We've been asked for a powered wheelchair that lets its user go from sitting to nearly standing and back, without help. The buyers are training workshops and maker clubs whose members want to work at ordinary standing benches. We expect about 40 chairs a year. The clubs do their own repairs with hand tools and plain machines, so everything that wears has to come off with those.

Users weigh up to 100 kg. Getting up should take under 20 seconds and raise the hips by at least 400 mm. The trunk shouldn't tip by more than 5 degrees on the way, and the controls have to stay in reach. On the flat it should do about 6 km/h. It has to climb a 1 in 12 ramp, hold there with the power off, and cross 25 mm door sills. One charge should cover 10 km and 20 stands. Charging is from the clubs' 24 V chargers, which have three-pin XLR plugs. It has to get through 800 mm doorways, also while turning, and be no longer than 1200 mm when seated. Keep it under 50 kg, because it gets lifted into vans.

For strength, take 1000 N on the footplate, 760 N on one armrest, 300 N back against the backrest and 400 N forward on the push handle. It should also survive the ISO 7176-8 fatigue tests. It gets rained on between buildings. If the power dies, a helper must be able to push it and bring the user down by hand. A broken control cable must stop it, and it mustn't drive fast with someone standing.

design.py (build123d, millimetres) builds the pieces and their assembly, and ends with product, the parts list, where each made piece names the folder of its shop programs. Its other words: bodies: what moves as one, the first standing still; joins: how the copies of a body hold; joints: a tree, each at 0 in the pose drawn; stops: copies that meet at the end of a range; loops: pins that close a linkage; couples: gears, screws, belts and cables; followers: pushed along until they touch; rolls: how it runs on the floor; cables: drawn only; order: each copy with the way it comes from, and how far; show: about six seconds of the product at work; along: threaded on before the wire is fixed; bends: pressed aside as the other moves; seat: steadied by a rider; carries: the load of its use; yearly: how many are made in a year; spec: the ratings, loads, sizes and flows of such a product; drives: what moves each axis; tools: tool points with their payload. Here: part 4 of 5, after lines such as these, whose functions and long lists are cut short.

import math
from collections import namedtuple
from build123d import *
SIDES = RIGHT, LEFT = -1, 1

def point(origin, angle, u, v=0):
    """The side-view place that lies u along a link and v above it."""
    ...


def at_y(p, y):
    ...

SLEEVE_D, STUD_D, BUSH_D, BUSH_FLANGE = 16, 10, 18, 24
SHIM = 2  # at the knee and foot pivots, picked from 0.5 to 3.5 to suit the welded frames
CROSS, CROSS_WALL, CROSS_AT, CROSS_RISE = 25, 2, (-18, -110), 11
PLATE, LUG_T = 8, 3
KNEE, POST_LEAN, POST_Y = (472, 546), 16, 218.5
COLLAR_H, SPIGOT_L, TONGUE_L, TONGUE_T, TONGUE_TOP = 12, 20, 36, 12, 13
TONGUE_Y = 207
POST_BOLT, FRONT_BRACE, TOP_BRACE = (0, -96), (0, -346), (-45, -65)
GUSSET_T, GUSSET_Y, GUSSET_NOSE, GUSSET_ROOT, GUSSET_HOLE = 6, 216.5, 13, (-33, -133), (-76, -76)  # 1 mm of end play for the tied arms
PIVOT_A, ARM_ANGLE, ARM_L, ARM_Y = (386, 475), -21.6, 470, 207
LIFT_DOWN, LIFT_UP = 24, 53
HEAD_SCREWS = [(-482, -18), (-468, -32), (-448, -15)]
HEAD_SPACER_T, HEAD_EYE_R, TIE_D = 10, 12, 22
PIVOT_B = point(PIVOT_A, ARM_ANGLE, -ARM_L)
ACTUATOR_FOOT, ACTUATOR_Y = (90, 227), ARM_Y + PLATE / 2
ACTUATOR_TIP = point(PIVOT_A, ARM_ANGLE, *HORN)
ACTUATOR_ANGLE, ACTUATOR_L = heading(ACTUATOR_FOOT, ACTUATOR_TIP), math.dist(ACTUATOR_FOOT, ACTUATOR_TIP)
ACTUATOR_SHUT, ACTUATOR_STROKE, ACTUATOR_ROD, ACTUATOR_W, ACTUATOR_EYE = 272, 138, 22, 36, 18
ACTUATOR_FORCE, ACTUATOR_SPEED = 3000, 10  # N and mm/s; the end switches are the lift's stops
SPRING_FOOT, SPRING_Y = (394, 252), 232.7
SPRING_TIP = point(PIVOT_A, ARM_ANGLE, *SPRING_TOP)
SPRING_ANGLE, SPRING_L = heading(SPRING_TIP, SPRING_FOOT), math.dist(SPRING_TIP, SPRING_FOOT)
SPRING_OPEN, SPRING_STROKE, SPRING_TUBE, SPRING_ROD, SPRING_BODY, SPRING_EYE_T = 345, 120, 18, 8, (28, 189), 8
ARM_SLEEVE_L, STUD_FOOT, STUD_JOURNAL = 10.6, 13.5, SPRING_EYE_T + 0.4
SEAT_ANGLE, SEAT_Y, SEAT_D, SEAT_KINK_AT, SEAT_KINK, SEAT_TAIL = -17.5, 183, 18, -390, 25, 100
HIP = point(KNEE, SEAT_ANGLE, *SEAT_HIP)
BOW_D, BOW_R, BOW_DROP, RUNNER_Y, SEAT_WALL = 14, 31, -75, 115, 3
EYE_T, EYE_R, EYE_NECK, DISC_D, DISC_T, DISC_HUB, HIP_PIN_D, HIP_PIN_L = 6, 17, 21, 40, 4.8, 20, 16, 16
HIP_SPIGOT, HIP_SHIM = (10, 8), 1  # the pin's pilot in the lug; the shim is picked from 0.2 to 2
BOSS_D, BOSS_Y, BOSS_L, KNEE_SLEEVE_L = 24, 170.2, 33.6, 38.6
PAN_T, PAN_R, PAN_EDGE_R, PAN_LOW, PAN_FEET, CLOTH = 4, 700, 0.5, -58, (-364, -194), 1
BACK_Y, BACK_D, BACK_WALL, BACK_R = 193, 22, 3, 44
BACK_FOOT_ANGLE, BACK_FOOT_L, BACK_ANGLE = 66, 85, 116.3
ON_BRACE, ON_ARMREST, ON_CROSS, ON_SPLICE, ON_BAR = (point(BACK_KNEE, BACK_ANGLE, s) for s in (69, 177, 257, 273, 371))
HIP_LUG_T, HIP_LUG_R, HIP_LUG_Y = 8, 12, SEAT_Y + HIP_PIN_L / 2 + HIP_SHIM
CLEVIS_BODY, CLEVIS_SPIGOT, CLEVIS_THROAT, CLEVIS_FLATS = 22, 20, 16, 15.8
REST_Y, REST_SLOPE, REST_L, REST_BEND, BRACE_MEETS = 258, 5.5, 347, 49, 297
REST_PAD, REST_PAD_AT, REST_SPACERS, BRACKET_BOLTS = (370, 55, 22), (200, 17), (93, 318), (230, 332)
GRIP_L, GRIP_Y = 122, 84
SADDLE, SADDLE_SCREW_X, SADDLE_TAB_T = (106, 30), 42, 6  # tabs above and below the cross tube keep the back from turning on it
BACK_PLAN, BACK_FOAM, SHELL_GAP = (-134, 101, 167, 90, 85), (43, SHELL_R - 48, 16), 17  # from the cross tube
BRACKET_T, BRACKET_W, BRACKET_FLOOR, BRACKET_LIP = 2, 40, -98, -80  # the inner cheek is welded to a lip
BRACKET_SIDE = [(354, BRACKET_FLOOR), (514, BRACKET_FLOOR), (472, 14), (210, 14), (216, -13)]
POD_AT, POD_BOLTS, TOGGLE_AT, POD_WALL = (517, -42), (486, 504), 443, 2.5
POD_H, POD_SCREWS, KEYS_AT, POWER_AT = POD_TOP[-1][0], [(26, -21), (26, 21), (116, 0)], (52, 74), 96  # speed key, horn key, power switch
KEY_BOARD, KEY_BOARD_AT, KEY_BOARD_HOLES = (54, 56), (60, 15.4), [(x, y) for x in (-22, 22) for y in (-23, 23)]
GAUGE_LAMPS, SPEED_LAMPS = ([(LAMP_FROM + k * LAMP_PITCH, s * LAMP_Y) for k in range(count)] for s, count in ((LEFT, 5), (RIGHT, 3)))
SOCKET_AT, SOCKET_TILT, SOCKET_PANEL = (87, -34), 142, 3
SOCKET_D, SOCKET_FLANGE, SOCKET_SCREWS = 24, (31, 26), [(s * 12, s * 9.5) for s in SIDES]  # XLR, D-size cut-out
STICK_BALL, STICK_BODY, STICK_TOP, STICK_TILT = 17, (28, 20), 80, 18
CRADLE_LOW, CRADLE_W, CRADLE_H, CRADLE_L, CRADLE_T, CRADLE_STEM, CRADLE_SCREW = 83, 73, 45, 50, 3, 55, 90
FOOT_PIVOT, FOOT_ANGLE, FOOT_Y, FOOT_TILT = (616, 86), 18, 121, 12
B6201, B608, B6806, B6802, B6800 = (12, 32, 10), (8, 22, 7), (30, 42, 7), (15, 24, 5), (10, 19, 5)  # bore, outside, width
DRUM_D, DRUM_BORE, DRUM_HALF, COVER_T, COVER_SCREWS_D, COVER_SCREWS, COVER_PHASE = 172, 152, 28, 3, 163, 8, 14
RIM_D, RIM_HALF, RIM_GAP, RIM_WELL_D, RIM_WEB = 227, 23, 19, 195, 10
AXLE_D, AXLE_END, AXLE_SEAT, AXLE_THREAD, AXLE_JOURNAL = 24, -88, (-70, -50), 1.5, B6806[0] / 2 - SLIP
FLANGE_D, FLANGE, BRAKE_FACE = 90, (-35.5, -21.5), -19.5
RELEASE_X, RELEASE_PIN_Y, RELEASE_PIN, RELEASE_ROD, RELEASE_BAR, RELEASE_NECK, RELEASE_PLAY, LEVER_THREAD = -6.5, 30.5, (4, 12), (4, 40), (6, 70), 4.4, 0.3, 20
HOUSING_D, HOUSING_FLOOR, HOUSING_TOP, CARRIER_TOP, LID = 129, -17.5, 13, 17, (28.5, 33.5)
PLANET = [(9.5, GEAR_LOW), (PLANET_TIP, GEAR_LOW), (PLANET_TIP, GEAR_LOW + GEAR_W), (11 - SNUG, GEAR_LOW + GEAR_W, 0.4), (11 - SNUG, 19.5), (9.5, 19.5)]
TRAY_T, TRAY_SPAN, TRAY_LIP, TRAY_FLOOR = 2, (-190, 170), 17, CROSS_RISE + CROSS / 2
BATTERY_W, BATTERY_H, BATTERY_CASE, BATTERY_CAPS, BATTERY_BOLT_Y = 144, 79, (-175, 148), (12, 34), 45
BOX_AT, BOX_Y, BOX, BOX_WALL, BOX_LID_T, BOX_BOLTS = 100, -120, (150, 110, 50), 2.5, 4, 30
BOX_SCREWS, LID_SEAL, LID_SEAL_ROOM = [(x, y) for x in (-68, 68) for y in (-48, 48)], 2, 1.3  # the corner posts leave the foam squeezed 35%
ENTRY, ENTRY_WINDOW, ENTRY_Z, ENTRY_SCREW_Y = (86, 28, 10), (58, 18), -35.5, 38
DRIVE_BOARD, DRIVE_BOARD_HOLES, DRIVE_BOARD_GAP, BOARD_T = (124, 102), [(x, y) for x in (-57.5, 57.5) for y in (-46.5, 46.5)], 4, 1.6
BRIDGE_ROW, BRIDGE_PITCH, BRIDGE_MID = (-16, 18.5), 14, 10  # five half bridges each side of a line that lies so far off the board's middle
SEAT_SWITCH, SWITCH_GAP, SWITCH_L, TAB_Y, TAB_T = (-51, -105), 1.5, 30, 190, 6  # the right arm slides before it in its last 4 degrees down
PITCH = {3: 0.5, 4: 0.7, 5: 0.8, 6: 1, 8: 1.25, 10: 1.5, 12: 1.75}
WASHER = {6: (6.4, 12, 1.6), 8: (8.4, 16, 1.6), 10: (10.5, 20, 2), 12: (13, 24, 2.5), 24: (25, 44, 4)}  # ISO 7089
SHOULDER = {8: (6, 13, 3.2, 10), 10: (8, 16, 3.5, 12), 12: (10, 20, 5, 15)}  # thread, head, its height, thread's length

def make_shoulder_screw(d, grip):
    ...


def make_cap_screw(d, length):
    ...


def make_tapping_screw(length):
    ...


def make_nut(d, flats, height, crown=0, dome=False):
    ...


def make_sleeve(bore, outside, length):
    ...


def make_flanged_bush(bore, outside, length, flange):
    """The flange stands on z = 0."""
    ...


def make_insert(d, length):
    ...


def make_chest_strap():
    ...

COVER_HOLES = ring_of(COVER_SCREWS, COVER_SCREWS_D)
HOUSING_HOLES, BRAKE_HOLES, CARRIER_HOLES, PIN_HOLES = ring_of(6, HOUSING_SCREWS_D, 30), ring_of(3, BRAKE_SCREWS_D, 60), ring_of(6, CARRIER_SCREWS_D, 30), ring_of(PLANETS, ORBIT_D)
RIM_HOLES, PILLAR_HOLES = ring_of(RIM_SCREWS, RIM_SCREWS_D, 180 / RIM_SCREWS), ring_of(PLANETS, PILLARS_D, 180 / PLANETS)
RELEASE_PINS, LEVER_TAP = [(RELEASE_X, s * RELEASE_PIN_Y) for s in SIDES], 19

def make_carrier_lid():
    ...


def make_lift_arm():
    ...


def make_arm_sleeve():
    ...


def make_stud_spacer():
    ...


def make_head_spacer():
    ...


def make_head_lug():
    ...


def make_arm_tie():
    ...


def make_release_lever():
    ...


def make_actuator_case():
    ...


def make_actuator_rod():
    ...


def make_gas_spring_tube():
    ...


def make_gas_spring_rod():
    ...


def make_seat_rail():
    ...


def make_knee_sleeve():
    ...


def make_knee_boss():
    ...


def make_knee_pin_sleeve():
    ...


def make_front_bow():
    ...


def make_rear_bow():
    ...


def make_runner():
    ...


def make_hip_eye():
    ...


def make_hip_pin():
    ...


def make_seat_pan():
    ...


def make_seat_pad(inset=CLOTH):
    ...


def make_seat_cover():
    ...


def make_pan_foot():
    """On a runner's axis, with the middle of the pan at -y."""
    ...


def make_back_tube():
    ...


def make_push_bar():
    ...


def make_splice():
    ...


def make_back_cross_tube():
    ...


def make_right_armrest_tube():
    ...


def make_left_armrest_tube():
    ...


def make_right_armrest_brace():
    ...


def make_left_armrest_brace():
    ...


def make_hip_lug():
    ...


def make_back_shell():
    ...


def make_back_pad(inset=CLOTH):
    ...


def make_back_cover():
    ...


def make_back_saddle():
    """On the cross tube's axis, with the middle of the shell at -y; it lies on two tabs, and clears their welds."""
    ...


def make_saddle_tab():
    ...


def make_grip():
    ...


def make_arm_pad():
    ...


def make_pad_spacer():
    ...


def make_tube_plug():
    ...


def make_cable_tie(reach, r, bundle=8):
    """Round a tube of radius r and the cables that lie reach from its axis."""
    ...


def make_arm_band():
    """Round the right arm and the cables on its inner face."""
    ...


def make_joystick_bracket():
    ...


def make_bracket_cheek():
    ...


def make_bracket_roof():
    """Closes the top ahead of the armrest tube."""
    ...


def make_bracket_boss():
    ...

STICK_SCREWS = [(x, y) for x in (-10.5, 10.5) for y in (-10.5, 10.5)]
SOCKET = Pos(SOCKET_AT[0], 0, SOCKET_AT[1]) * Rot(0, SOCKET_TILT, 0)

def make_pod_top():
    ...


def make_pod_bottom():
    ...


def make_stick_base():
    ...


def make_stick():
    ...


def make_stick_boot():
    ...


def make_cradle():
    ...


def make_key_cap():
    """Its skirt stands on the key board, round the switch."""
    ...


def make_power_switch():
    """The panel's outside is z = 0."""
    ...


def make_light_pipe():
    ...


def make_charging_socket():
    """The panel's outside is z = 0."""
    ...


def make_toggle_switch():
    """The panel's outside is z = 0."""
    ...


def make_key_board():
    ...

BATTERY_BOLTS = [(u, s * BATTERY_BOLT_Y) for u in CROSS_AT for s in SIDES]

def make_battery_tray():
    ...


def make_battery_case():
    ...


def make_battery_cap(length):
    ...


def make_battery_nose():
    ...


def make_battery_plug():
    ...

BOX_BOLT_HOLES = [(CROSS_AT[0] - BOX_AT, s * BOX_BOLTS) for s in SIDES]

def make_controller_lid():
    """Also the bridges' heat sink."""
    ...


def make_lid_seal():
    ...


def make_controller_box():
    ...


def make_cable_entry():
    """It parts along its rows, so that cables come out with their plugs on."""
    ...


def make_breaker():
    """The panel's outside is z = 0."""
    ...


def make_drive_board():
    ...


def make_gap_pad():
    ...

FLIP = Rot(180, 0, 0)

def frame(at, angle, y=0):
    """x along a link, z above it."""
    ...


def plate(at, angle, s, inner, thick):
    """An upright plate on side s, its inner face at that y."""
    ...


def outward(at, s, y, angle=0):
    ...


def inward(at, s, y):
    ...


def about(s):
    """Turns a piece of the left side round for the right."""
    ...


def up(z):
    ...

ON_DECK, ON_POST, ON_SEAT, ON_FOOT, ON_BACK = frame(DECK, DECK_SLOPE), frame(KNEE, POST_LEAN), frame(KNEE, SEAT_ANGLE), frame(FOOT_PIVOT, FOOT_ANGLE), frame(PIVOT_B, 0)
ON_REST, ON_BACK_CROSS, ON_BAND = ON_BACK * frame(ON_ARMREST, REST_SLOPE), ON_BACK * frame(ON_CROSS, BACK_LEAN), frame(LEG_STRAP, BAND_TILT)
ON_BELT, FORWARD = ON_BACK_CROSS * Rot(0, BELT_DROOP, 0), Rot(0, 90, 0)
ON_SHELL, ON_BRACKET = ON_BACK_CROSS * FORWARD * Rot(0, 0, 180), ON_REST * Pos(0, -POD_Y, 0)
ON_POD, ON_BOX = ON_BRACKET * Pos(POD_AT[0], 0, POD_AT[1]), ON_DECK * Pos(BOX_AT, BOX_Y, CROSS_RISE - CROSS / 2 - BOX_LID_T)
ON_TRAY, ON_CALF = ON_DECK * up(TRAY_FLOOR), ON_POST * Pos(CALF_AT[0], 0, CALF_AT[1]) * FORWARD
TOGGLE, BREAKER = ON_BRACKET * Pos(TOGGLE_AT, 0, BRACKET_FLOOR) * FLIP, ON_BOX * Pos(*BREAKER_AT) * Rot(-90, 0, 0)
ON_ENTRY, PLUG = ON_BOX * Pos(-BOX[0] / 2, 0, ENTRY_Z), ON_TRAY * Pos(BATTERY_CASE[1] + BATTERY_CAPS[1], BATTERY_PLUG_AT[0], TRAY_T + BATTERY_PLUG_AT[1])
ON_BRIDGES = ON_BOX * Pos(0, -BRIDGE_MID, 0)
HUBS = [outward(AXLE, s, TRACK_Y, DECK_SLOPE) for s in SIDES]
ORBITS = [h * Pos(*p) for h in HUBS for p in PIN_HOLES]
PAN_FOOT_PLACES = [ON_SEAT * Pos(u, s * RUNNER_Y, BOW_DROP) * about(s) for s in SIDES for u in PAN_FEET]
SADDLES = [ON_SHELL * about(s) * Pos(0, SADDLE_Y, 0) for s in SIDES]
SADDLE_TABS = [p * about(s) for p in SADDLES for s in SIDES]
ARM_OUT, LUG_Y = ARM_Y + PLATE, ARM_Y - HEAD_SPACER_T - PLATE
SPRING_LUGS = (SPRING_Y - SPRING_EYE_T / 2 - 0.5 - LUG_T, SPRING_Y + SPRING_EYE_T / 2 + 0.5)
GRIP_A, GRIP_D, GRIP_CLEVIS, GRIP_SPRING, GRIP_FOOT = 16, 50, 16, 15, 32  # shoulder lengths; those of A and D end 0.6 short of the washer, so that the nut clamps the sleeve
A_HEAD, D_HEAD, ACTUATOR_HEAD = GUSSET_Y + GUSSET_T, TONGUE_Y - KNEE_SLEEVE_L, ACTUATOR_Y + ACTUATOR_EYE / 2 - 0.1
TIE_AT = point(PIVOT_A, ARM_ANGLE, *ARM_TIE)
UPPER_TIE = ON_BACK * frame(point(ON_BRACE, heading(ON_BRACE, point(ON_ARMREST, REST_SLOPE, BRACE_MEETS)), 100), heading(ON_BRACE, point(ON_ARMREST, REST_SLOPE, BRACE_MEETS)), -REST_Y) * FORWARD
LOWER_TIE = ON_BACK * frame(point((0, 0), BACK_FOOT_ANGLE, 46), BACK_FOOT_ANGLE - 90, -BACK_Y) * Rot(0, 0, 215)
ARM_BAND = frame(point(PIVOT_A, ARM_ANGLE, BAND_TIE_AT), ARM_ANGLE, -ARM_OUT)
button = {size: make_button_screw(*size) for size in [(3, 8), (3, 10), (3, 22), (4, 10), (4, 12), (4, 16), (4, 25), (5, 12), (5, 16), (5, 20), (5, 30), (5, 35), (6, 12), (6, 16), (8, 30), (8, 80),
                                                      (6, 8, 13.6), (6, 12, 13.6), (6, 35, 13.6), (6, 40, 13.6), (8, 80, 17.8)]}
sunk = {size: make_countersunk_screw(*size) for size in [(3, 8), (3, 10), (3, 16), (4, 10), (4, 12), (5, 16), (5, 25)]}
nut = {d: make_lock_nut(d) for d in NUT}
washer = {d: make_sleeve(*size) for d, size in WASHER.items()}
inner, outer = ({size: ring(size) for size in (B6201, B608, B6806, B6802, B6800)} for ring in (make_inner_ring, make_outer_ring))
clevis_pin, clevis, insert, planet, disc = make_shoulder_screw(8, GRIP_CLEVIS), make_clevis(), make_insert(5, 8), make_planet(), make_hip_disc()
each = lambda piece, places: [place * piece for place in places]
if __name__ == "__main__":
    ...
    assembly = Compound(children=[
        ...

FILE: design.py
        *each(inner[B608], [o * up(PLANET[-1][1]) for o in ORBITS]),  # Planet bearing inner
        *each(outer[B608], [o * up(PLANET[-1][1]) for o in ORBITS]),  # Planet bearing outer
        *each(make_sleeve(8.1, 12, 2), [o * up(LID[0] - 2) for o in ORBITS]),  # Planet shim
        *each(make_carrier_lid(), HUBS),  # Carrier lid
        *each(make_sleeve(5.3, 10, LID[0] - CARRIER_TOP), [h * Pos(*p, CARRIER_TOP) for h in HUBS for p in PILLAR_HOLES]),  # Lid pillar
        *each(sunk[5, 25], [h * Pos(*p, LID[1]) for h in HUBS for p in PILLAR_HOLES]),  # Lid screw
        # lift
        *each(make_lift_arm(), [plate(PIVOT_A, ARM_ANGLE, s, ARM_Y, PLATE) for s in SIDES]),  # Lift arm
        *each(make_head_spacer(), [plate(PIVOT_A, ARM_ANGLE, s, LUG_Y + PLATE, HEAD_SPACER_T) for s in SIDES]),  # Head spacer
        *each(make_head_lug(), [plate(PIVOT_A, ARM_ANGLE, s, LUG_Y, PLATE) for s in SIDES]),  # Head lug
        frame(TIE_AT, 0) * make_arm_tie(),  # Arm tie-1
        *each(button[8, 30], [outward(TIE_AT, s, ARM_OUT) for s in SIDES]),  # Tie screw
        *each(button[4, 25], [inward(point(PIVOT_A, ARM_ANGLE, *p), s, LUG_Y) for s in SIDES for p in HEAD_SCREWS]),  # Head screw
        *each(make_flanged_bush(SLEEVE_D, BUSH_D, 9, BUSH_FLANGE), [outward(PIVOT_A, s, ARM_OUT) for s in SIDES]),  # Arm bush
        *each(make_arm_sleeve(), [inward(PIVOT_A, s, GUSSET_Y) for s in SIDES]),  # Arm sleeve
        *each(make_shoulder_screw(12, GRIP_A), [outward(PIVOT_A, s, A_HEAD) for s in SIDES]),  # Arm pin
        *each(washer[10], [inward(PIVOT_A, s, GUSSET_Y - ARM_SLEEVE_L) for s in SIDES]),  # Arm washer
        *each(nut[10], [inward(PIVOT_A, s, GUSSET_Y - ARM_SLEEVE_L - WASHER[10][2]) for s in SIDES]),  # Arm nut
        *each(make_actuator_case(), [frame(ACTUATOR_FOOT, ACTUATOR_ANGLE, s * ACTUATOR_Y) for s in SIDES]),  # Actuator case
        *each(make_actuator_rod(), [frame(ACTUATOR_TIP, ACTUATOR_ANGLE, s * ACTUATOR_Y) for s in SIDES]),  # Actuator rod
        *each(make_sleeve(10.04, 12, PLATE), [outward(at, s, ARM_Y) for at in (ACTUATOR_FOOT, ACTUATOR_TIP) for s in SIDES]),  # Actuator bush
        *each(make_shoulder_screw(10, ACTUATOR_EYE), [outward(at, s, ACTUATOR_HEAD) for at in (ACTUATOR_FOOT, ACTUATOR_TIP) for s in SIDES]),  # Actuator pin
        *each(nut[8], [inward(at, s, ACTUATOR_HEAD - ACTUATOR_EYE) for at in (ACTUATOR_FOOT, ACTUATOR_TIP) for s in SIDES]),  # Actuator nut
        *each(make_gas_spring_tube(), [frame(SPRING_TIP, SPRING_ANGLE, s * SPRING_Y) for s in SIDES]),  # Gas spring tube
        *each(make_gas_spring_rod(), [frame(SPRING_FOOT, SPRING_ANGLE, s * SPRING_Y) for s in SIDES]),  # Gas spring rod
        *each(make_stud_spacer(), [outward(SPRING_TIP, s, ARM_OUT) for s in SIDES]),  # Stud spacer
        *each(washer[6], [inward(SPRING_TIP, s, ARM_Y) for s in SIDES]),  # Stud washer
        *each(button[6, 40, 13.6], [outward(SPRING_TIP, s, ARM_OUT + STUD_FOOT + STUD_JOURNAL) for s in SIDES]),  # Spring stud
        *each(nut[6], [inward(SPRING_TIP, s, ARM_Y - WASHER[6][2]) for s in SIDES]),  # Stud nut
        *each(make_shoulder_screw(8, GRIP_SPRING), [outward(SPRING_FOOT, s, SPRING_LUGS[0] + GRIP_SPRING) for s in SIDES]),  # Spring pin
        *each(nut[6], [inward(SPRING_FOOT, s, SPRING_LUGS[0]) for s in SIDES]),  # Spring nut
        ARM_BAND * make_arm_band(),  # Arm band-1
        # seat
        *each(make_seat_rail(), [ON_SEAT * Pos(0, s * SEAT_Y, 0) for s in SIDES]),  # Seat rail
        *each(make_knee_sleeve(), [ON_SEAT * Pos(0, s * SEAT_Y, 0) for s in SIDES]),  # Knee sleeve
        *each(make_knee_boss(), [outward(KNEE, s, BOSS_Y) for s in SIDES]),  # Knee boss
        *each(make_flanged_bush(SLEEVE_D, BUSH_D, 12, BUSH_FLANGE), [place for s in SIDES for place in (outward(KNEE, s, BOSS_Y + BOSS_L), inward(KNEE, s, BOSS_Y))]),  # Knee bush
        *each(make_knee_pin_sleeve(), [outward(KNEE, s, D_HEAD) for s in SIDES]),  # Knee pin sleeve
        *each(make_sleeve(SLEEVE_D + 0.1, 22, SHIM), [inward(KNEE, s, TONGUE_Y) for s in SIDES]),  # Knee shim
        *each(make_shoulder_screw(10, GRIP_D), [inward(KNEE, s, D_HEAD) for s in SIDES]),  # Knee pin
        *each(washer[8], [outward(KNEE, s, TONGUE_Y + TONGUE_T) for s in SIDES]),  # Knee washer
        *each(nut[8], [outward(KNEE, s, TONGUE_Y + TONGUE_T + WASHER[8][2]) for s in SIDES]),  # Knee nut
        ON_SEAT * make_front_bow(),  # Front bow-1
        ON_SEAT * make_rear_bow(),  # Rear bow-1
        *each(make_runner(), [ON_SEAT * Pos(0, s * RUNNER_Y, BOW_DROP) for s in SIDES]),  # Runner
        *each(make_hip_eye(), [plate(HIP, SEAT_ANGLE - SEAT_KINK, s, SEAT_Y - EYE_T / 2, EYE_T) for s in SIDES]),  # Hip eye
        *each(disc, [place for s in SIDES for place in (outward(HIP, s, SEAT_Y + EYE_T / 2), inward(HIP, s, SEAT_Y - EYE_T / 2))]),  # Hip disc
        *each(make_hip_pin(), [inward(HIP, s, HIP_LUG_Y - HIP_SHIM) for s in SIDES]),  # Hip pin
        *each(make_sleeve(HIP_SPIGOT[0] + 0.1, 22, HIP_SHIM), [inward(HIP, s, HIP_LUG_Y) for s in SIDES]),  # Hip shim
        *each(make_sleeve(6.4, 18, WASHER[6][2]), [inward(HIP, s, SEAT_Y - HIP_PIN_L / 2) for s in SIDES]),  # Hip washer
        *each(button[6, 12, 13.6], [outward(HIP, s, HIP_LUG_Y + HIP_LUG_T) for s in SIDES]),  # Outer hip screw
        *each(button[6, 8, 13.6], [inward(HIP, s, SEAT_Y - HIP_PIN_L / 2 - WASHER[6][2]) for s in SIDES]),  # Inner hip screw
        ON_SEAT * up(PAN_LOW) * make_seat_pan(),  # Seat pan-1
        ON_SEAT * up(PAN_LOW) * make_seat_pad(),  # Seat pad-1
        ON_SEAT * up(PAN_LOW) * make_seat_cover(),  # Seat cover-1
        *each(make_pan_foot(), PAN_FOOT_PLACES),  # Pan foot
        *each(insert, [p * FLIP * up(-BOW_D / 2) for p in PAN_FOOT_PLACES]),  # Pan insert
        *each(button[5, 20], [p * FLIP * up(BOW_D / 2) for p in PAN_FOOT_PLACES]),  # Pan screw
        # back
        *each(make_back_tube(), [ON_BACK * Pos(0, s * BACK_Y, 0) for s in SIDES]),  # Back tube
        *each(make_splice(), [ON_BACK * frame(ON_SPLICE, BACK_ANGLE - 90, s * BACK_Y) for s in SIDES]),  # Splice
        ON_BACK * make_push_bar(),  # Push bar-1
        *each(make_grip(), [ON_BACK * outward(ON_BAR, s, GRIP_Y) for s in SIDES]),  # Grip
        ON_BACK_CROSS * make_back_cross_tube(),  # Back cross tube-1
        *each(make_hip_lug(), [plate(PIVOT_B, 0, s, HIP_LUG_Y, HIP_LUG_T) for s in SIDES]),  # Hip lug
        *each(make_release_lever(), [inward(PIVOT_B, s, BACK_Y + CLEVIS_FLATS / 2 - GRIP_CLEVIS) * Rot(0, 0, s * 172) for s in SIDES]),  # Release lever
        ON_BACK * make_right_armrest_tube(),  # Right armrest tube-1
        ON_BACK * make_left_armrest_tube(),  # Left armrest tube-1
        ON_BACK * make_right_armrest_brace(),  # Right armrest brace-1
        ON_BACK * make_left_armrest_brace(),  # Left armrest brace-1
        *each(make_tube_plug(), [ON_REST * Pos(REST_L, s * REST_Y, 0) * FORWARD for s in SIDES]),  # Tube plug
        *each(make_pad_spacer(), [ON_REST * Pos(u, s * REST_Y, 0) for s in SIDES for u in REST_SPACERS]),  # Pad spacer
        *each(make_arm_pad(), [ON_REST * frame(REST_PAD_AT, 0, s * REST_Y) for s in SIDES]),  # Arm pad
        *each(button[5, 35], [ON_REST * Pos(u, s * REST_Y, -BACK_D / 2) * FLIP for s in SIDES for u in REST_SPACERS]),  # Pad screw
        ON_SHELL * up(SHELL_GAP) * make_back_shell(),  # Back shell-1
        ON_SHELL * up(SHELL_GAP) * make_back_pad(),  # Back pad-1
        ON_SHELL * up(SHELL_GAP) * make_back_cover(),  # Back cover-1
        *each(make_back_saddle(), SADDLES),  # Back saddle
        *each(make_saddle_tab(), [p * up(-SADDLE_TAB_T / 2) for p in SADDLE_TABS]),  # Saddle tab
        *each(insert, [p * Pos(SADDLE_SCREW_X, 0, SADDLE_TAB_T / 2) * FLIP for p in SADDLE_TABS]),  # Saddle insert
        *each(button[5, 16], [p * Pos(SADDLE_SCREW_X, 0, -SADDLE_TAB_T / 2) * FLIP for p in SADDLE_TABS]),  # Saddle screw
        *each(make_chest_strap(), [ON_BELT, ON_BELT * FLIP]),  # Chest strap
        *each(make_cable_tie(19, BACK_D / 2, 7), [UPPER_TIE, LOWER_TIE]),  # Cable tie
        # joystick
        ON_BRACKET * make_joystick_bracket(),  # Joystick bracket-1
        ON_BRACKET * plate((0, 0), 0, LEFT, BRACKET_W / 2 - BRACKET_T, BRACKET_T) * make_bracket_cheek(),  # Bracket cheek-1
        ON_BRACKET * up(BRACKET_SIDE[2][1] - BRACKET_T) * make_bracket_roof(),  # Bracket roof-1
        *each(button[5, 30], [ON_REST * inward((u, 0), RIGHT, REST_Y - BACK_D / 2 - BRACKET_T) for u in BRACKET_BOLTS]),  # Bracket screw
        *each(make_bracket_boss(), [ON_REST * outward((u, 0), RIGHT, REST_Y + BACK_D / 2) for u in BRACKET_BOLTS]),  # Bracket boss
        TOGGLE * make_toggle_switch(),  # Lift switch-1
        TOGGLE * make_nut(6, 9, 2),  # Switch nut-1
        ON_POD * make_pod_top(),  # Pod top-1
        ON_POD * make_pod_bottom(),  # Pod bottom-1
        *each(insert, [ON_BRACKET * Pos(u, 0, BRACKET_FLOOR + BRACKET_T) * FLIP for u in POD_BOLTS]),  # Pod insert
        *each(make_cap_screw(5, 10), [ON_BRACKET * Pos(u, 0, BRACKET_FLOOR) * FLIP for u in POD_BOLTS]),  # Pod bolt
        *each(make_tapping_screw(13), [ON_POD * Pos(*p, -5) * FLIP for p in POD_SCREWS]),  # Pod screw
        ON_POD * SOCKET * make_charging_socket(),  # Charging socket-1
        *each(button[3, 8], [ON_POD * SOCKET * Pos(*p) for p in SOCKET_SCREWS]),  # Socket screw
        ON_POD * Pos(KEY_BOARD_AT[0], 0, KEY_BOARD_AT[1]) * make_key_board(),  # Key board-1
        *each(make_tapping_screw(8), [ON_POD * Pos(KEY_BOARD_AT[0] + x, y, KEY_BOARD_AT[1]) * FLIP for x, y in KEY_BOARD_HOLES]),  # Key board screw
        *each(make_key_cap(), [ON_POD * Pos(x, 0, POD_H) for x in KEYS_AT]),  # Key cap
        ON_POD * Pos(POWER_AT, 0, POD_H) * make_power_switch(),  # Power switch-1
        ON_POD * Pos(POWER_AT, 0, POD_H - POD_WALL) * FLIP * make_nut(12, 14, 2),  # Power switch nut-1

        *each(make_light_pipe(), [ON_POD * Pos(*p, POD_H) for p in GAUGE_LAMPS + SPEED_LAMPS]),  # Light pipe
        ON_POD * make_stick_base(),  # Stick base-1
        ON_POD * make_stick(),  # Stick-1
        *each(sunk[3, 8], [ON_POD * Pos(*p, POD_H) for p in STICK_SCREWS]),  # Stick screw
        ON_POD * up(POD_H) * make_stick_boot(),  # Stick boot-1
        ON_POD * make_cradle(),  # Cradle-1
        ON_POD * up(CRADLE_SCREW) * sunk[3, 16],  # Cradle screw-1
        # battery and controller
        ON_TRAY * make_battery_tray(),  # Battery tray-1
        ON_TRAY * up(TRAY_T) * make_battery_case(),  # Battery case-1
        ON_TRAY * Pos(BATTERY_CASE[1], 0, TRAY_T) * make_battery_nose(),  # Battery nose-1
        PLUG * make_battery_plug(),  # Battery plug-1
        ON_TRAY * Pos(BATTERY_CASE[0], 0, TRAY_T) * about(RIGHT) * make_battery_cap(BATTERY_CAPS[0]),  # Battery tail-1
        *each(button[6, 12], [ON_TRAY * Pos(*p, -CROSS_WALL) * FLIP for p in BATTERY_BOLTS]),  # Battery screw
        ON_BOX * make_controller_lid(),  # Controller lid-1
        ON_BOX * make_controller_box(),  # Controller box-1
        *each(button[6, 16], [ON_BOX * Pos(*p, BOX_LID_T + CROSS_WALL) for p in BOX_BOLT_HOLES]),  # Controller bolt
        *each(nut[6], [ON_BOX * Pos(*p) * FLIP for p in BOX_BOLT_HOLES]),  # Controller nut
        *each(make_insert(4, 8), [ON_BOX * Pos(*p) for p in BOX_SCREWS]),  # Box insert
        *each(button[4, 12], [ON_BOX * Pos(*p, BOX_LID_T) for p in BOX_SCREWS]),  # Box screw
        ON_BOX * up(-(LID_SEAL + LID_SEAL_ROOM) / 2) * make_lid_seal(),  # Lid seal-1
        ON_ENTRY * make_cable_entry(),  # Cable entry-1
        *each(make_insert(4, 8), [ON_ENTRY * Pos(0, s * ENTRY_SCREW_Y, 0) * FORWARD * FLIP for s in SIDES]),  # Entry insert
        *each(button[4, 16], [ON_ENTRY * Pos(-ENTRY[2], s * ENTRY_SCREW_Y, 0) * FORWARD * FLIP for s in SIDES]),  # Entry screw
        BREAKER * make_breaker(),  # Breaker-1
        BREAKER * make_nut(10, 14, 2.5),  # Breaker nut-1
        ON_BOX * FLIP * up(DRIVE_BOARD_GAP) * make_drive_board(),  # Drive board-1
        *each(make_sleeve(3.2, 6, DRIVE_BOARD_GAP), [ON_BOX * Pos(*p) * FLIP for p in DRIVE_BOARD_HOLES]),  # Board spacer
        *each(button[3, 10], [ON_BOX * Pos(*p) * FLIP * up(DRIVE_BOARD_GAP + BOARD_T) for p in DRIVE_BOARD_HOLES]),  # Board screw
        *each(make_gap_pad(), [ON_BRIDGES * Pos(BRIDGE_ROW[0], s * BRIDGE_ROW[1], 0) * FLIP for s in SIDES]),  # Gap pad
    ])


# ---------------------------------------------------------------- product
ALLOY, SHEET_ALLOY, BRIGHT, BLUE = "aluminium 6061-T6", "aluminium 5052-H32", "brushed aluminium", "#8c97b8 plastic"
pieces = {}


def made(material, finish, *names, **more):
    pieces.update({name: {"folder": name.lower().replace(" ", "_"), "material": material, "finish": finish, **more} for name in names})


def bought(what, *names, **more):
    pieces.update({name: {"bought": what, **more} for name in names})


def thread(male, d, start, end, pitch=None):
    return {"male": male, "d": d, "pitch": pitch or PITCH[d], "from": list(start), "to": list(end)}


def tapped(places, d, z0, z1):
    return [thread(False, d, (*p, z0), (*p, z1)) for p in places]


def shoulder_screw(d, grip, *names):
    size, length = SHOULDER[d][0], SHOULDER[d][3]
    bought(f"low-head shoulder screw {d} x {grip}, M{size}, class 12.9, zinc flake ISO 10683", *names, material="alloy steel 42CrMo4", finish="zinc steel", threads=[thread(True, size, (0, 0, -grip), (0, 0, -grip - length))])


def flange_screw(d, length, name, finish="stainless steel"):
    bought(f"flanged button head screw ISO 7380-2 M{d} x {length}, A2-70", name, material="stainless steel 304", finish=finish, threads=[thread(True, d, (0, 0, 0), (0, 0, -length))])


# The 6061 frames are bent soft and welded, then solution-treated, straightened and aged whole to T6; their fits are cut after that
made(ALLOY, BRIGHT, "Right rail", "Left rail", "Axle block", "Skid arm", "Cross member", "Actuator lug", "Spring lug", "Caster head", "Post", "Post packer", "Knee fitting", "Gusset", "Front brace", "Top brace", "Hanger", "Switch tab", "Calf plate",
     "Right leg tube", "Left leg tube", "Leg sleeve", "Leg cross tube", "Leg stay", "Foot boss", "Leg spacer", "Right foot arm", "Left foot arm", "Clevis", "Rod tube", "Rod tongue",
     "Lift arm", "Head spacer", "Head lug", "Arm tie", "Seat rail", "Knee sleeve", "Knee boss", "Front bow", "Rear bow", "Runner", "Hip eye", "Back tube", "Splice", "Push bar", "Back cross tube", "Hip lug",
     "Right armrest tube", "Left armrest tube", "Right armrest brace", "Left armrest brace", "Saddle tab", "Strap anchor")
made(ALLOY, "aluminium", "Motor housing", "Rotor hub", "Carrier", "Carrier lid")
made(ALLOY, "black anodised", "Rim", "Rim ring", "Outer cover", "Inner cover", "Controller lid")
made(ALLOY, "#55565a paint", "Foot bar")
made(SHEET_ALLOY, "#55565a paint", "Tread")
made(SHEET_ALLOY, BRIGHT, "Fork", "Battery tray")
made(SHEET_ALLOY, "black paint", "Joystick bracket", "Bracket cheek", "Bracket roof", "Bracket boss")
made(SHEET_ALLOY, "#8c97b8 paint", "Seat pan")
made("structural steel S355", "zinc steel", "Crown plate")
made("alloy steel 42CrMo4", "steel", "Sun shaft", "Planet", "Ring gear", "Planet pin", "Release bar")  # the sun's teeth and the planets are hardened, and run in grease
made("alloy steel 42CrMo4", "blackened steel", "Hub axle")
made("stainless steel 303", "stainless steel", "Hip pin", "Arm sleeve", "Knee pin sleeve", "Stud spacer", "Rod spacer")
made("acetal (POM)", BLUE, "Hip disc")
made("acetal (POM)", "black plastic", "Skid")
made("ABS", BLUE, "Back shell")
made("PA12", BLUE, "Cradle", "Pan foot", "Back saddle")
made("PA12", "black plastic", "Knee cap", "Pad spacer", "Controller box")
made("PA12", "#2b2b29 plastic", "Pod top", "Pod bottom")
made("foam", "#17161b foam", "Seat pad", "Back pad", "Calf pad")
made("foam", "#17161b fabric", "Knee band")  # cloth-faced neoprene foam
made("fabric", "#17161b fabric", "Seat cover", "Back cover", "Calf cover")
made("fabric", "#2a2a2c fabric", "Long knee strap", "Short knee strap", "Chest strap")
made("FR4", "green", "Drive board", "Key board")

for size, names in {"ISO7380 M3x8": ["Socket screw"], "ISO7380 M3x10": ["Board screw"], "ISO7380 M3x22": ["Brake screw"], "ISO7380 M4x10": ["Cover screw"], "ISO7380 M4x12": ["Box screw"], "ISO7380 M4x25": ["Head screw"], "ISO7380 M5x20": ["Pan screw"],
                    "ISO7380 M5x12": ["Rim screw"], "ISO7380 M5x16": ["Saddle screw"], "ISO7380 M5x30": ["Bracket screw"], "ISO7380 M5x35": ["Pad screw"], "ISO7380 M6x12": ["Battery screw"], "ISO7380 M6x16": ["Controller bolt"],
                    "ISO7380 M4x16": ["Entry screw"], "ISO7380 M8x30": ["Tie screw", "Skid screw"], "ISO7380 M8x80": ["Leg bolt"], "ISO10642 M3x8": ["Stick screw"], "ISO10642 M3x10": ["Carrier screw"], "ISO10642 M3x16": ["Cradle screw"], "ISO10642 M4x10": ["Knee cap screw"], "ISO10642 M4x12": ["Housing screw"],
                    "ISO10642 M5x25": ["Lid screw"], "ISO10642 M5x16": ["Foot bar screw"], "ISO4762 M5x10": ["Pod bolt"], "ISO4762 M12x100": ["Stem bolt"], "TAPPING 2.9x13": ["Pod screw"], "TAPPING 2.9x8": ["Key board screw"],
                    "ISO7040 M6": ["Strap nut", "Clevis nut", "Stud nut", "Spring nut", "Controller nut", "Foot nut", "Rod nut"], "ISO7040 M8": ["Caster nut", "Actuator nut", "Knee nut", "Skid nut"], "ISO7040 M10": ["Arm nut"],
                    "ISO7040 M12": ["Stem nut"], "DIN1587 M8": ["Dome nut"], "ISO4035 M24x1.5": ["Axle nut"], "ISO4035 M8x1": ["Seat switch nut"], "ISO7089 M6": ["Stud washer", "Foot washer", "Rod washer"], "ISO7089 M8": ["Knee washer"], "ISO7089 M10": ["Arm washer"], "ISO7089 M12": ["Stem washer"], "ISO7089 M24": ["Axle washer"]}.items():
    bought(size, *names, finish="stainless steel")
bought("INSERT M5x8", "Pan insert", "Saddle insert", "Pod insert")
bought("INSERT M4x8", "Box insert", "Entry insert")
for size, name in (("6201", "Head"), ("608", "Caster"), ("608", "Planet"), ("6802", "Stub"), ("6800", "Rotor")):
    bought(f"BEARING {size}", f"{name} bearing inner", f"{name} bearing outer")
bought("ball bearing 6806-2RS, 30 x 42 x 7", "Axle bearing inner", "Axle bearing outer", material="bearing steel 100Cr6", finish="steel", grams=13)
shoulder_screw(8, GRIP_FOOT, "Foot pin")
shoulder_screw(8, GRIP_CLEVIS, "Clevis pin")
shoulder_screw(8, GRIP_SPRING, "Spring pin")
shoulder_screw(10, ACTUATOR_EYE, "Actuator pin")
shoulder_screw(10, GRIP_D, "Knee pin")
shoulder_screw(12, GRIP_A, "Arm pin")
flange_screw(6, 40, "Strap screw")
flange_screw(6, 35, "Rod pin")
flange_screw(6, 40, "Spring stud")
flange_screw(6, 12, "Outer hip screw")
flange_screw(6, 8, "Inner hip screw")
flange_screw(8, 80, "Caster axle", "blackened steel")
for what, name in (("flanged plain bush 8 x 10 x 9", "Foot bush"), ("flanged plain bush 16 x 18 x 12", "Knee bush"), ("flanged plain bush 16 x 18 x 9", "Arm bush"), ("plain bush 8 x 10 x 8", "Clevis bush"), ("plain bush 10 x 12 x 8", "Actuator bush"),
                   ("spacer sleeve 3.2 x 6 x 4", "Board spacer")):
    bought(what + ", plastic", name, material="PA6-GF30", finish="dark grey plastic")
for what, name in (("spacer sleeve 5.3 x 10 x 11.5", "Lid pillar"), ("spacer sleeve 12.2 x 18 x 14.5", "Stem collar"), ("spacer sleeve 12.2 x 18 x 26", "Stem spacer"), ("spacer sleeve 8.2 x 12 x 30", "Caster spacer"), ("spacer sleeve 8.2 x 12 x 7", "Caster collar"), ("shim ring 8 x 12 x 2", "Planet shim"),
                   ("shim ring DIN 988 8 x 14 x 2", "Foot shim"), ("shim ring DIN 988 16 x 22 x 2", "Knee shim"), ("shim ring 10 x 22 x 1", "Hip shim"), ("large washer ISO 7093 6.4 x 18 x 1.6", "Hip washer"),
                   ("parallel key DIN 6885 A 8 x 7 x 16", "Axle key"), ("parallel key DIN 6885 A 3 x 3 x 25", "Shaft key")):
    bought(what, name, material="stainless steel 304", finish="stainless steel")
for what, name in (("domed tube plug 46", "Head cap"), ("oval tube plug 55 x 30", "Post plug"), ("domed tube plug 22", "Tube plug")):
    bought(what, name, material="LDPE", finish="black plastic")
bought("cable tie 4.6 x 200", "Cable tie", "Plug tie", material="PA6", finish="black plastic", flexible=True)
bought("cable tie 4.6 x 300", "Arm band", material="PA6", finish="black plastic", flexible=True)
bought("lever nut M6 with nylon locking insert", "Release lever", material="PA6-GF30", finish="#d9c21e plastic", threads=tapped([(0, 0)], 6, 0, 10))
bought("push-button buckle with clamp clips for 50 webbing", "Buckle", material="PA6", finish="#3a3a3c plastic", grams=60)
bought("push-button buckle with clamp clips for 50 webbing", "Buckle tongue", material="mild steel S235", finish="#77787a paint", grams=40)
bought("foam handle grip 22 x 122", "Grip", material="foam", finish="#3c3d40 rubber", grams=25)
bought("wheelchair arm pad 370 x 55, two M5 nuts", "Arm pad", material="TPU", finish="#1b1a1c plastic", grams=180, threads=tapped([(u - REST_PAD_AT[0], 0) for u in REST_SPACERS], 5, 0, 12))
CASTER_WHEEL = "wheelchair caster wheel 200 x 50, ribbed polyurethane tyre, for 608 bearings"
bought(CASTER_WHEEL, "Caster tyre", material="rubber", finish="#77787a rubber", grams=400)
bought(CASTER_WHEEL, "Caster hub", material="PA6-GF30", finish="black plastic", grams=150)
bought(CASTER_WHEEL, "Caster hub bolt", material="stainless steel 304", finish="stainless steel", grams=7)
bought("puncture-proof wheelchair tyre 12 1/2 x 2 1/4 (62-203), grey", "Drive tyre", material="rubber", finish="#96989b rubber", grams=850)
bought("rotary shaft seal 30 x 40 x 4", "Shaft seal", material="rubber NBR", finish="black rubber", grams=4)
bought("ORING 152x1.5", "Cover seal", material="rubber NBR")
bought("slotted spring pin ISO 8752 3 x 6", "Ring pin", material="spring steel", finish="blackened steel")
bought("hardened dowel pin ISO 8734 4 x 12", "Release pin", material="bearing steel 100Cr6", finish="steel")
bought("hardened dowel pin ISO 8734 4 x 40", "Release rod", material="bearing steel 100Cr6", finish="steel")
bought("slotted spring pin ISO 8752 3 x 20", "Lever stop", material="spring steel", finish="blackened steel")
bought("adjustable hand lever M6 x 20, its handle indexed on a steel screw with a nylon locking patch", "Freewheel lever", material="PA6-GF30", finish="#d9c21e plastic", grams=12, threads=[thread(True, 6, (0, 0, 0), (0, 0, LEVER_THREAD))])
bought("keyed in-line hub motor connector, three 20 A pins and seven signal pins, IP65, 15 across", "Motor plug", material="PA6", finish="black plastic", grams=20)
bought("cable sealing sleeve 8 in a 9.5 bore", "Axle seal", material="rubber NBR", finish="black rubber")
bought("shim ring DIN 988 15 x 21 x 0.5", "Stub shim", material="stainless steel 304", finish="stainless steel")  # picked from 0.2 to 0.8 to set the wheel's end play
bought("saddle washer M8 for 22 tube", "Saddle washer", material="aluminium 6061-T6", finish="aluminium")
MOTOR = "frameless torque motor 115 x 12, bore 72, 24 V 250 W, 2.1 N m, 1000 rpm, Hall sensors"
bought(MOTOR, "Stator", material="laminated silicon steel", finish="steel", grams=280)
bought(MOTOR, "Winding", material="copper, potted", finish="copper", grams=130)
bought(MOTOR, "Hall board", material="glass-epoxy board", finish="green", grams=3)
bought(MOTOR, "Rotor", material="steel ring with neodymium magnets", finish="nickel", grams=185)
BRAKE = "slim spring-applied brake 2.2 N m, 24 V 8 W, bore 10, 71 x 19"  # 22 N m a wheel holds the loaded chair on 11 degrees, and can't lift the casters (29)
bought(BRAKE, "Brake body", material="mild steel S235", finish="zinc steel", grams=290)
bought(BRAKE, "Brake armature", material="mild steel S235", finish="zinc steel", grams=70)
bought(BRAKE, "Brake disc", material="steel hub, aluminium disc with linings", finish="black paint", grams=30)
ACTUATOR = f"electric linear actuator 24 V 100 W, {ACTUATOR_FORCE} N, {ACTUATOR_SPEED} mm/s, stroke {ACTUATOR_STROKE}, self-locking, with a 6 mm socket for winding by hand, end switches and Hall pulses, IPX6"
bought(ACTUATOR, "Actuator case", material="PA6-GF30", finish="#1f1e1d plastic", grams=1400)
bought(ACTUATOR, "Actuator rod", material="stainless steel 304", finish="chrome", grams=300)
GAS_SPRING = f"gas spring with eyes 8/18, stroke {SPRING_STROKE}, length {SPRING_OPEN}, 400 N"
bought(GAS_SPRING, "Gas spring tube", material="mild steel S235", finish="black paint", grams=125)
bought(GAS_SPRING, "Gas spring rod", material="steel C45", finish="blackened steel", grams=80)
BATTERY = "lithium-ion battery pack 24 V 20 Ah, with protection board, thermistor and 40 A fuse, in a case with four blind M6 nuts and an XT60 socket"
bought(BATTERY, "Battery case", material="aluminium 6063-T6", finish="aluminium", grams=3500, threads=tapped(BATTERY_BOLTS, 6, 0, 11))
bought(BATTERY, "Battery nose", material="ABS", finish="black plastic", grams=160)
bought(BATTERY, "Battery tail", material="ABS", finish="black plastic", grams=60)
JOYSTICK = "Hall-effect joystick, two axes, 3.3 V, sprung to centre, 6 mm D-shaft tapped M3"
bought(JOYSTICK, "Stick base", material="PA6-GF30", finish="black plastic", grams=30, threads=tapped(STICK_SCREWS, 3, POD_H - POD_WALL, POD_H - POD_WALL - 8))
bought(JOYSTICK, "Stick", material="stainless steel 304", finish="stainless steel", grams=15, threads=tapped([(0, 0)], 3, STICK_TOP, STICK_TOP - 8))
bought("joystick bellows 42 x 30", "Stick boot", material="rubber CR", finish="black rubber", grams=8)
bought("silicone key cap 12", "Key cap", material="silicone", finish="#47484a rubber")
bought("latching push switch for a 12 hole, 30 V 2 A, IP65", "Power switch", material="PBT-GF30", finish="#47484a plastic", grams=5, threads=[thread(True, 12, (0, 0, -13), (0, 0, 0), 0.75)])
bought("panel nut M12 x 0.75", "Power switch nut", material="brass C360", finish="nickel", threads=[thread(False, 12, (0, 0, 0), (0, 0, 2), 0.75)])
bought("panel light pipe 3 x 6.5", "Light pipe", material="PC", finish="clear")
bought("XLR charging socket, three pins, 24 V 8 A, D-size flange tapped M3", "Charging socket", material="PA6-GF30", finish="black plastic", grams=20, threads=tapped(SOCKET_SCREWS, 3, -SOCKET_PANEL, -SOCKET_PANEL - 2.5))
bought("toggle switch (on)-off-(on), 30 V 2 A", "Lift switch", material="PBT-GF30", finish="nickel", grams=6, threads=[thread(True, 6, (0, 0, 0), (0, 0, 6.5), 0.75)])
bought("panel nut M6 x 0.75", "Switch nut", material="brass C360", finish="nickel", threads=[thread(False, 6, (0, 0, 0), (0, 0, 2), 0.75)])
bought("thermal circuit breaker 30 A, 32 V, push to reset", "Breaker", material="bakelite", finish="black plastic", grams=20, threads=[thread(True, 10, (0, 0, 0), (0, 0, 7.5), 1)])
bought("panel nut M10 x 1", "Breaker nut", material="brass C360", finish="nickel", threads=[thread(False, 10, (0, 0, 0), (0, 0, 2.5), 1)])
bought("inductive proximity switch M8 x 1, 24 V PNP, 3 mm range on all metals", "Seat switch", material="brass C360", finish="nickel", grams=12, threads=[thread(True, 8, (0, 0, 0), (0, 0, SWITCH_L), 1)])
bought("split cable entry frame 86 x 28 with gasket and slit inserts for ten cables, strain relief, IP54", "Cable entry", material="PA6-GF30", finish="black plastic", grams=25)
bought("self-adhesive closed-cell EPDM foam strip 2.5 x 2", "Lid seal", material="foam", finish="black foam")
bought("XT60 plug, 60 A", "Battery plug", material="PA6", finish="black plastic", grams=4)
bought("soft thermal gap pad 70 x 14 x 4.5, 3 W/mK", "Gap pad", material="silicone", finish="light grey rubber")

for name, threads in {
        "Switch tab": [thread(False, 8, (math.dist(TOP_BRACE, SEAT_SWITCH), 0, 0), (math.dist(TOP_BRACE, SEAT_SWITCH), 0, TAB_T), 1)],
        "Rim": tapped(COVER_HOLES, 4, DRUM_HALF, DRUM_HALF - 9) + tapped(COVER_HOLES, 4, -DRUM_HALF, 9 - DRUM_HALF) + tapped(RIM_HOLES, 5, -RIM_GAP, RIM_WEB - RIM_GAP),
        "Hub axle": [thread(True, AXLE_D, (0, 0, AXLE_END), (0, 0, AXLE_SEAT[0] - 3), AXLE_THREAD), *tapped(HOUSING_HOLES, 4, FLANGE[1], FLANGE[0]), *tapped(BRAKE_HOLES, 3, BRAKE_FACE, FLANGE[0]),
                     *tapped([(RELEASE_X, 0)], 6, AXLE_END, AXLE_END + LEVER_TAP)]}.items():
    pieces[name]["threads"] = threads


def n(name, *numbers):
    return [f"{name}-{k}" for k in numbers or (1,)]


def first(*names):
    return [f"{name}-1" for name in names]


def both(*names, each=1):
    return [f"{name}-{k + 1}" for name in names for k in range(2 * each)]


def of(s, *names, each=1, skip=0):
    """The copies on side s."""
    return [f"{name}-{skip + (s > 0) * each + k + 1}" for name in names for k in range(each)]


HAND = {RIGHT: "right", LEFT: "left"}
handed = lambda s, name: f"{HAND[s].capitalize()} {name}-1"
xyz = lambda place, *p: list((place * Pos(*p or (0, 0, 0))).position)
way = lambda place, *v: list((place * Pos(*v)).position - place.position)
side_view = lambda angle, length=1: list(at_y(point((0, 0), angle, length), 0))

LIGHT_PIPES = n("Light pipe", *range(1, len(GAUGE_LAMPS + SPEED_LAMPS) + 1))
bodies = {
    "base": first("Right rail"),
    "lift arms": both("Lift arm", "Head spacer", "Head lug", "Tie screw", "Arm bush", "Spring stud", "Stud spacer", "Stud washer", "Stud nut") + both("Head screw", each=3) + first("Arm tie", "Arm band") + n("Clevis bush", 3, 4) + n("Actuator bush", 3, 4),
    "seat": both("Seat rail", "Knee sleeve", "Knee boss", "Runner", "Hip eye") + both("Knee bush", "Hip disc", "Pan foot", "Pan insert", "Pan screw", each=2) + first("Front bow", "Rear bow", "Seat pan", "Seat pad", "Seat cover"),
    "back": both("Back tube", "Splice", "Grip", "Hip lug", "Hip pin", "Hip shim", "Hip washer", "Outer hip screw", "Inner hip screw", "Release lever", "Tube plug", "Arm pad", "Back saddle", "Socket screw", "Chest strap", "Cable tie", "Bracket screw", "Bracket boss", "Pod insert", "Pod bolt")
    + both("Pad spacer", "Pad screw", "Key board screw", "Stick screw", "Saddle tab", "Saddle insert", "Saddle screw", each=2) + n("Pod screw", 1, 2, 3) + both("Key cap") + LIGHT_PIPES
    + [c for name in ("Clevis", "Clevis pin", "Strap anchor", "Strap screw", "Strap nut") for c in n(name, 3, 4)] + ["Buckle-2", "Buckle tongue-2"]
    + [handed(s, name) for s in SIDES for name in ("armrest tube", "armrest brace")] + first("Push bar", "Back cross tube", "Back shell", "Back pad", "Back cover", "Joystick bracket", "Bracket cheek", "Bracket roof", "Lift switch", "Switch nut", "Pod top", "Pod bottom", "Charging socket", "Power switch", "Power switch nut", "Key board", "Stick base", "Stick boot"),
    "stick": first("Stick", "Cradle", "Cradle screw"),
    "footplate": first("Right foot arm", "Left foot arm", "Tread") + both("Foot bar", "Foot bush", "Clevis bush") + both("Foot bar screw", each=4),
}
ACROSS = [0, 1, 0]
hinge = lambda name, on, moves, at, axis=ACROSS, **more: {"name": name, "type": "hinge", "on": on, "moves": moves, "at": list(at), "axis": list(axis), **more}
joints = [
    hinge("lift", "base", "lift arms", at_y(PIVOT_A, 0), range=[-LIFT_DOWN, LIFT_UP]),
    hinge("knee", "base", "seat", at_y(KNEE, 0)),
    hinge("backrest", "lift arms", "back", at_y(PIVOT_B, 0)),
    hinge("footplate", "base", "footplate", at_y(FOOT_PIVOT, 0), [0, -1, 0], range=[0, FOOT_TILT], holds_by="hand"),
    {"name": "joystick", "type": "ball", "on": "back", "moves": "stick", "at": xyz(ON_POD, 0, 0, STICK_BALL), "axis": way(ON_POD, 0, 0, 1), "range": [-STICK_TILT, STICK_TILT], "holds_by": first("Stick base", "Stick")},
]
loops, couples, drives = [{"between": ["seat", "back"], "at": list(at_y(HIP, 0)), "axis": ACROSS}], [], []
followers, stops = [], [{"joint": "footplate", "at": at, "between": first("Rod tongue", "Rod spacer")} for at in (0, FOOT_TILT)]
# Every screw and plain nut on a metal thread goes in with medium threadlocker, which has no join of its own
joins = [[a, b, how] for how, pairs in {
    "weld": [first("Tread") + [bar] for bar in both("Foot bar")] + [["Joystick bracket-1", c] for c in both("Bracket boss")] + [["Back cross tube-1", c] for c in both("Saddle tab", each=2)]
    + [first("Joystick bracket", "Bracket cheek"), first("Joystick bracket", "Bracket roof"), first("Bracket cheek", "Bracket roof"), first("Top brace", "Switch tab")],  # TIG, as are all welds
    "glue": [first("Calf plate", "Calf pad"), first("Seat pan", "Seat pad"), first("Back shell", "Back pad"), *[first(f"{part} pad", f"{part} cover") for part in ("Calf", "Seat", "Back")],
             first("Pod top", "Stick boot"), first("Controller box", "Lid seal"), *[["Pod top-1", c] for c in LIGHT_PIPES],
             first("Knee band", "Long knee strap"),  # sewn on, and swings open with it
             first("Battery case", "Battery nose"), first("Battery case", "Battery tail"),  # screwed and sealed by the pack's maker
             *[["Seat pan-1", c] for c in both("Pan foot", each=2)], *[["Back shell-1", c] for c in both("Back saddle")], *[["Controller lid-1", c] for c in both("Gap pad")]],
    "clamp": [first("Long knee strap", "Buckle tongue"), first("Short knee strap", "Buckle"), ["Chest strap-1", "Buckle-2"], ["Chest strap-2", "Buckle tongue-2"]],
    # The brass inserts are knurled and set hot
    "press": [first("Battery nose", "Battery plug"), *[["Controller box-1", c] for c in both("Entry insert")], *zip(both("Pan foot", each=2), both("Pan insert", each=2)), *zip(n("Back saddle", 1, 1, 2, 2), both("Saddle insert", each=2)), *[["Pod bottom-1", c] for c in both("Pod insert")], *[["Controller box-1", c] for c in both("Box insert", each=2)]],
    "tie": [first("Cable tie", "Right armrest brace"), ["Cable tie-2", "Back tube-1"], first("Arm band", "Lift arm"), *zip(both("Plug tie"), both("Motor plug")), *[[c, "Cross member-2"] for c in both("Plug tie")]],
}.items() for a, b in pairs]
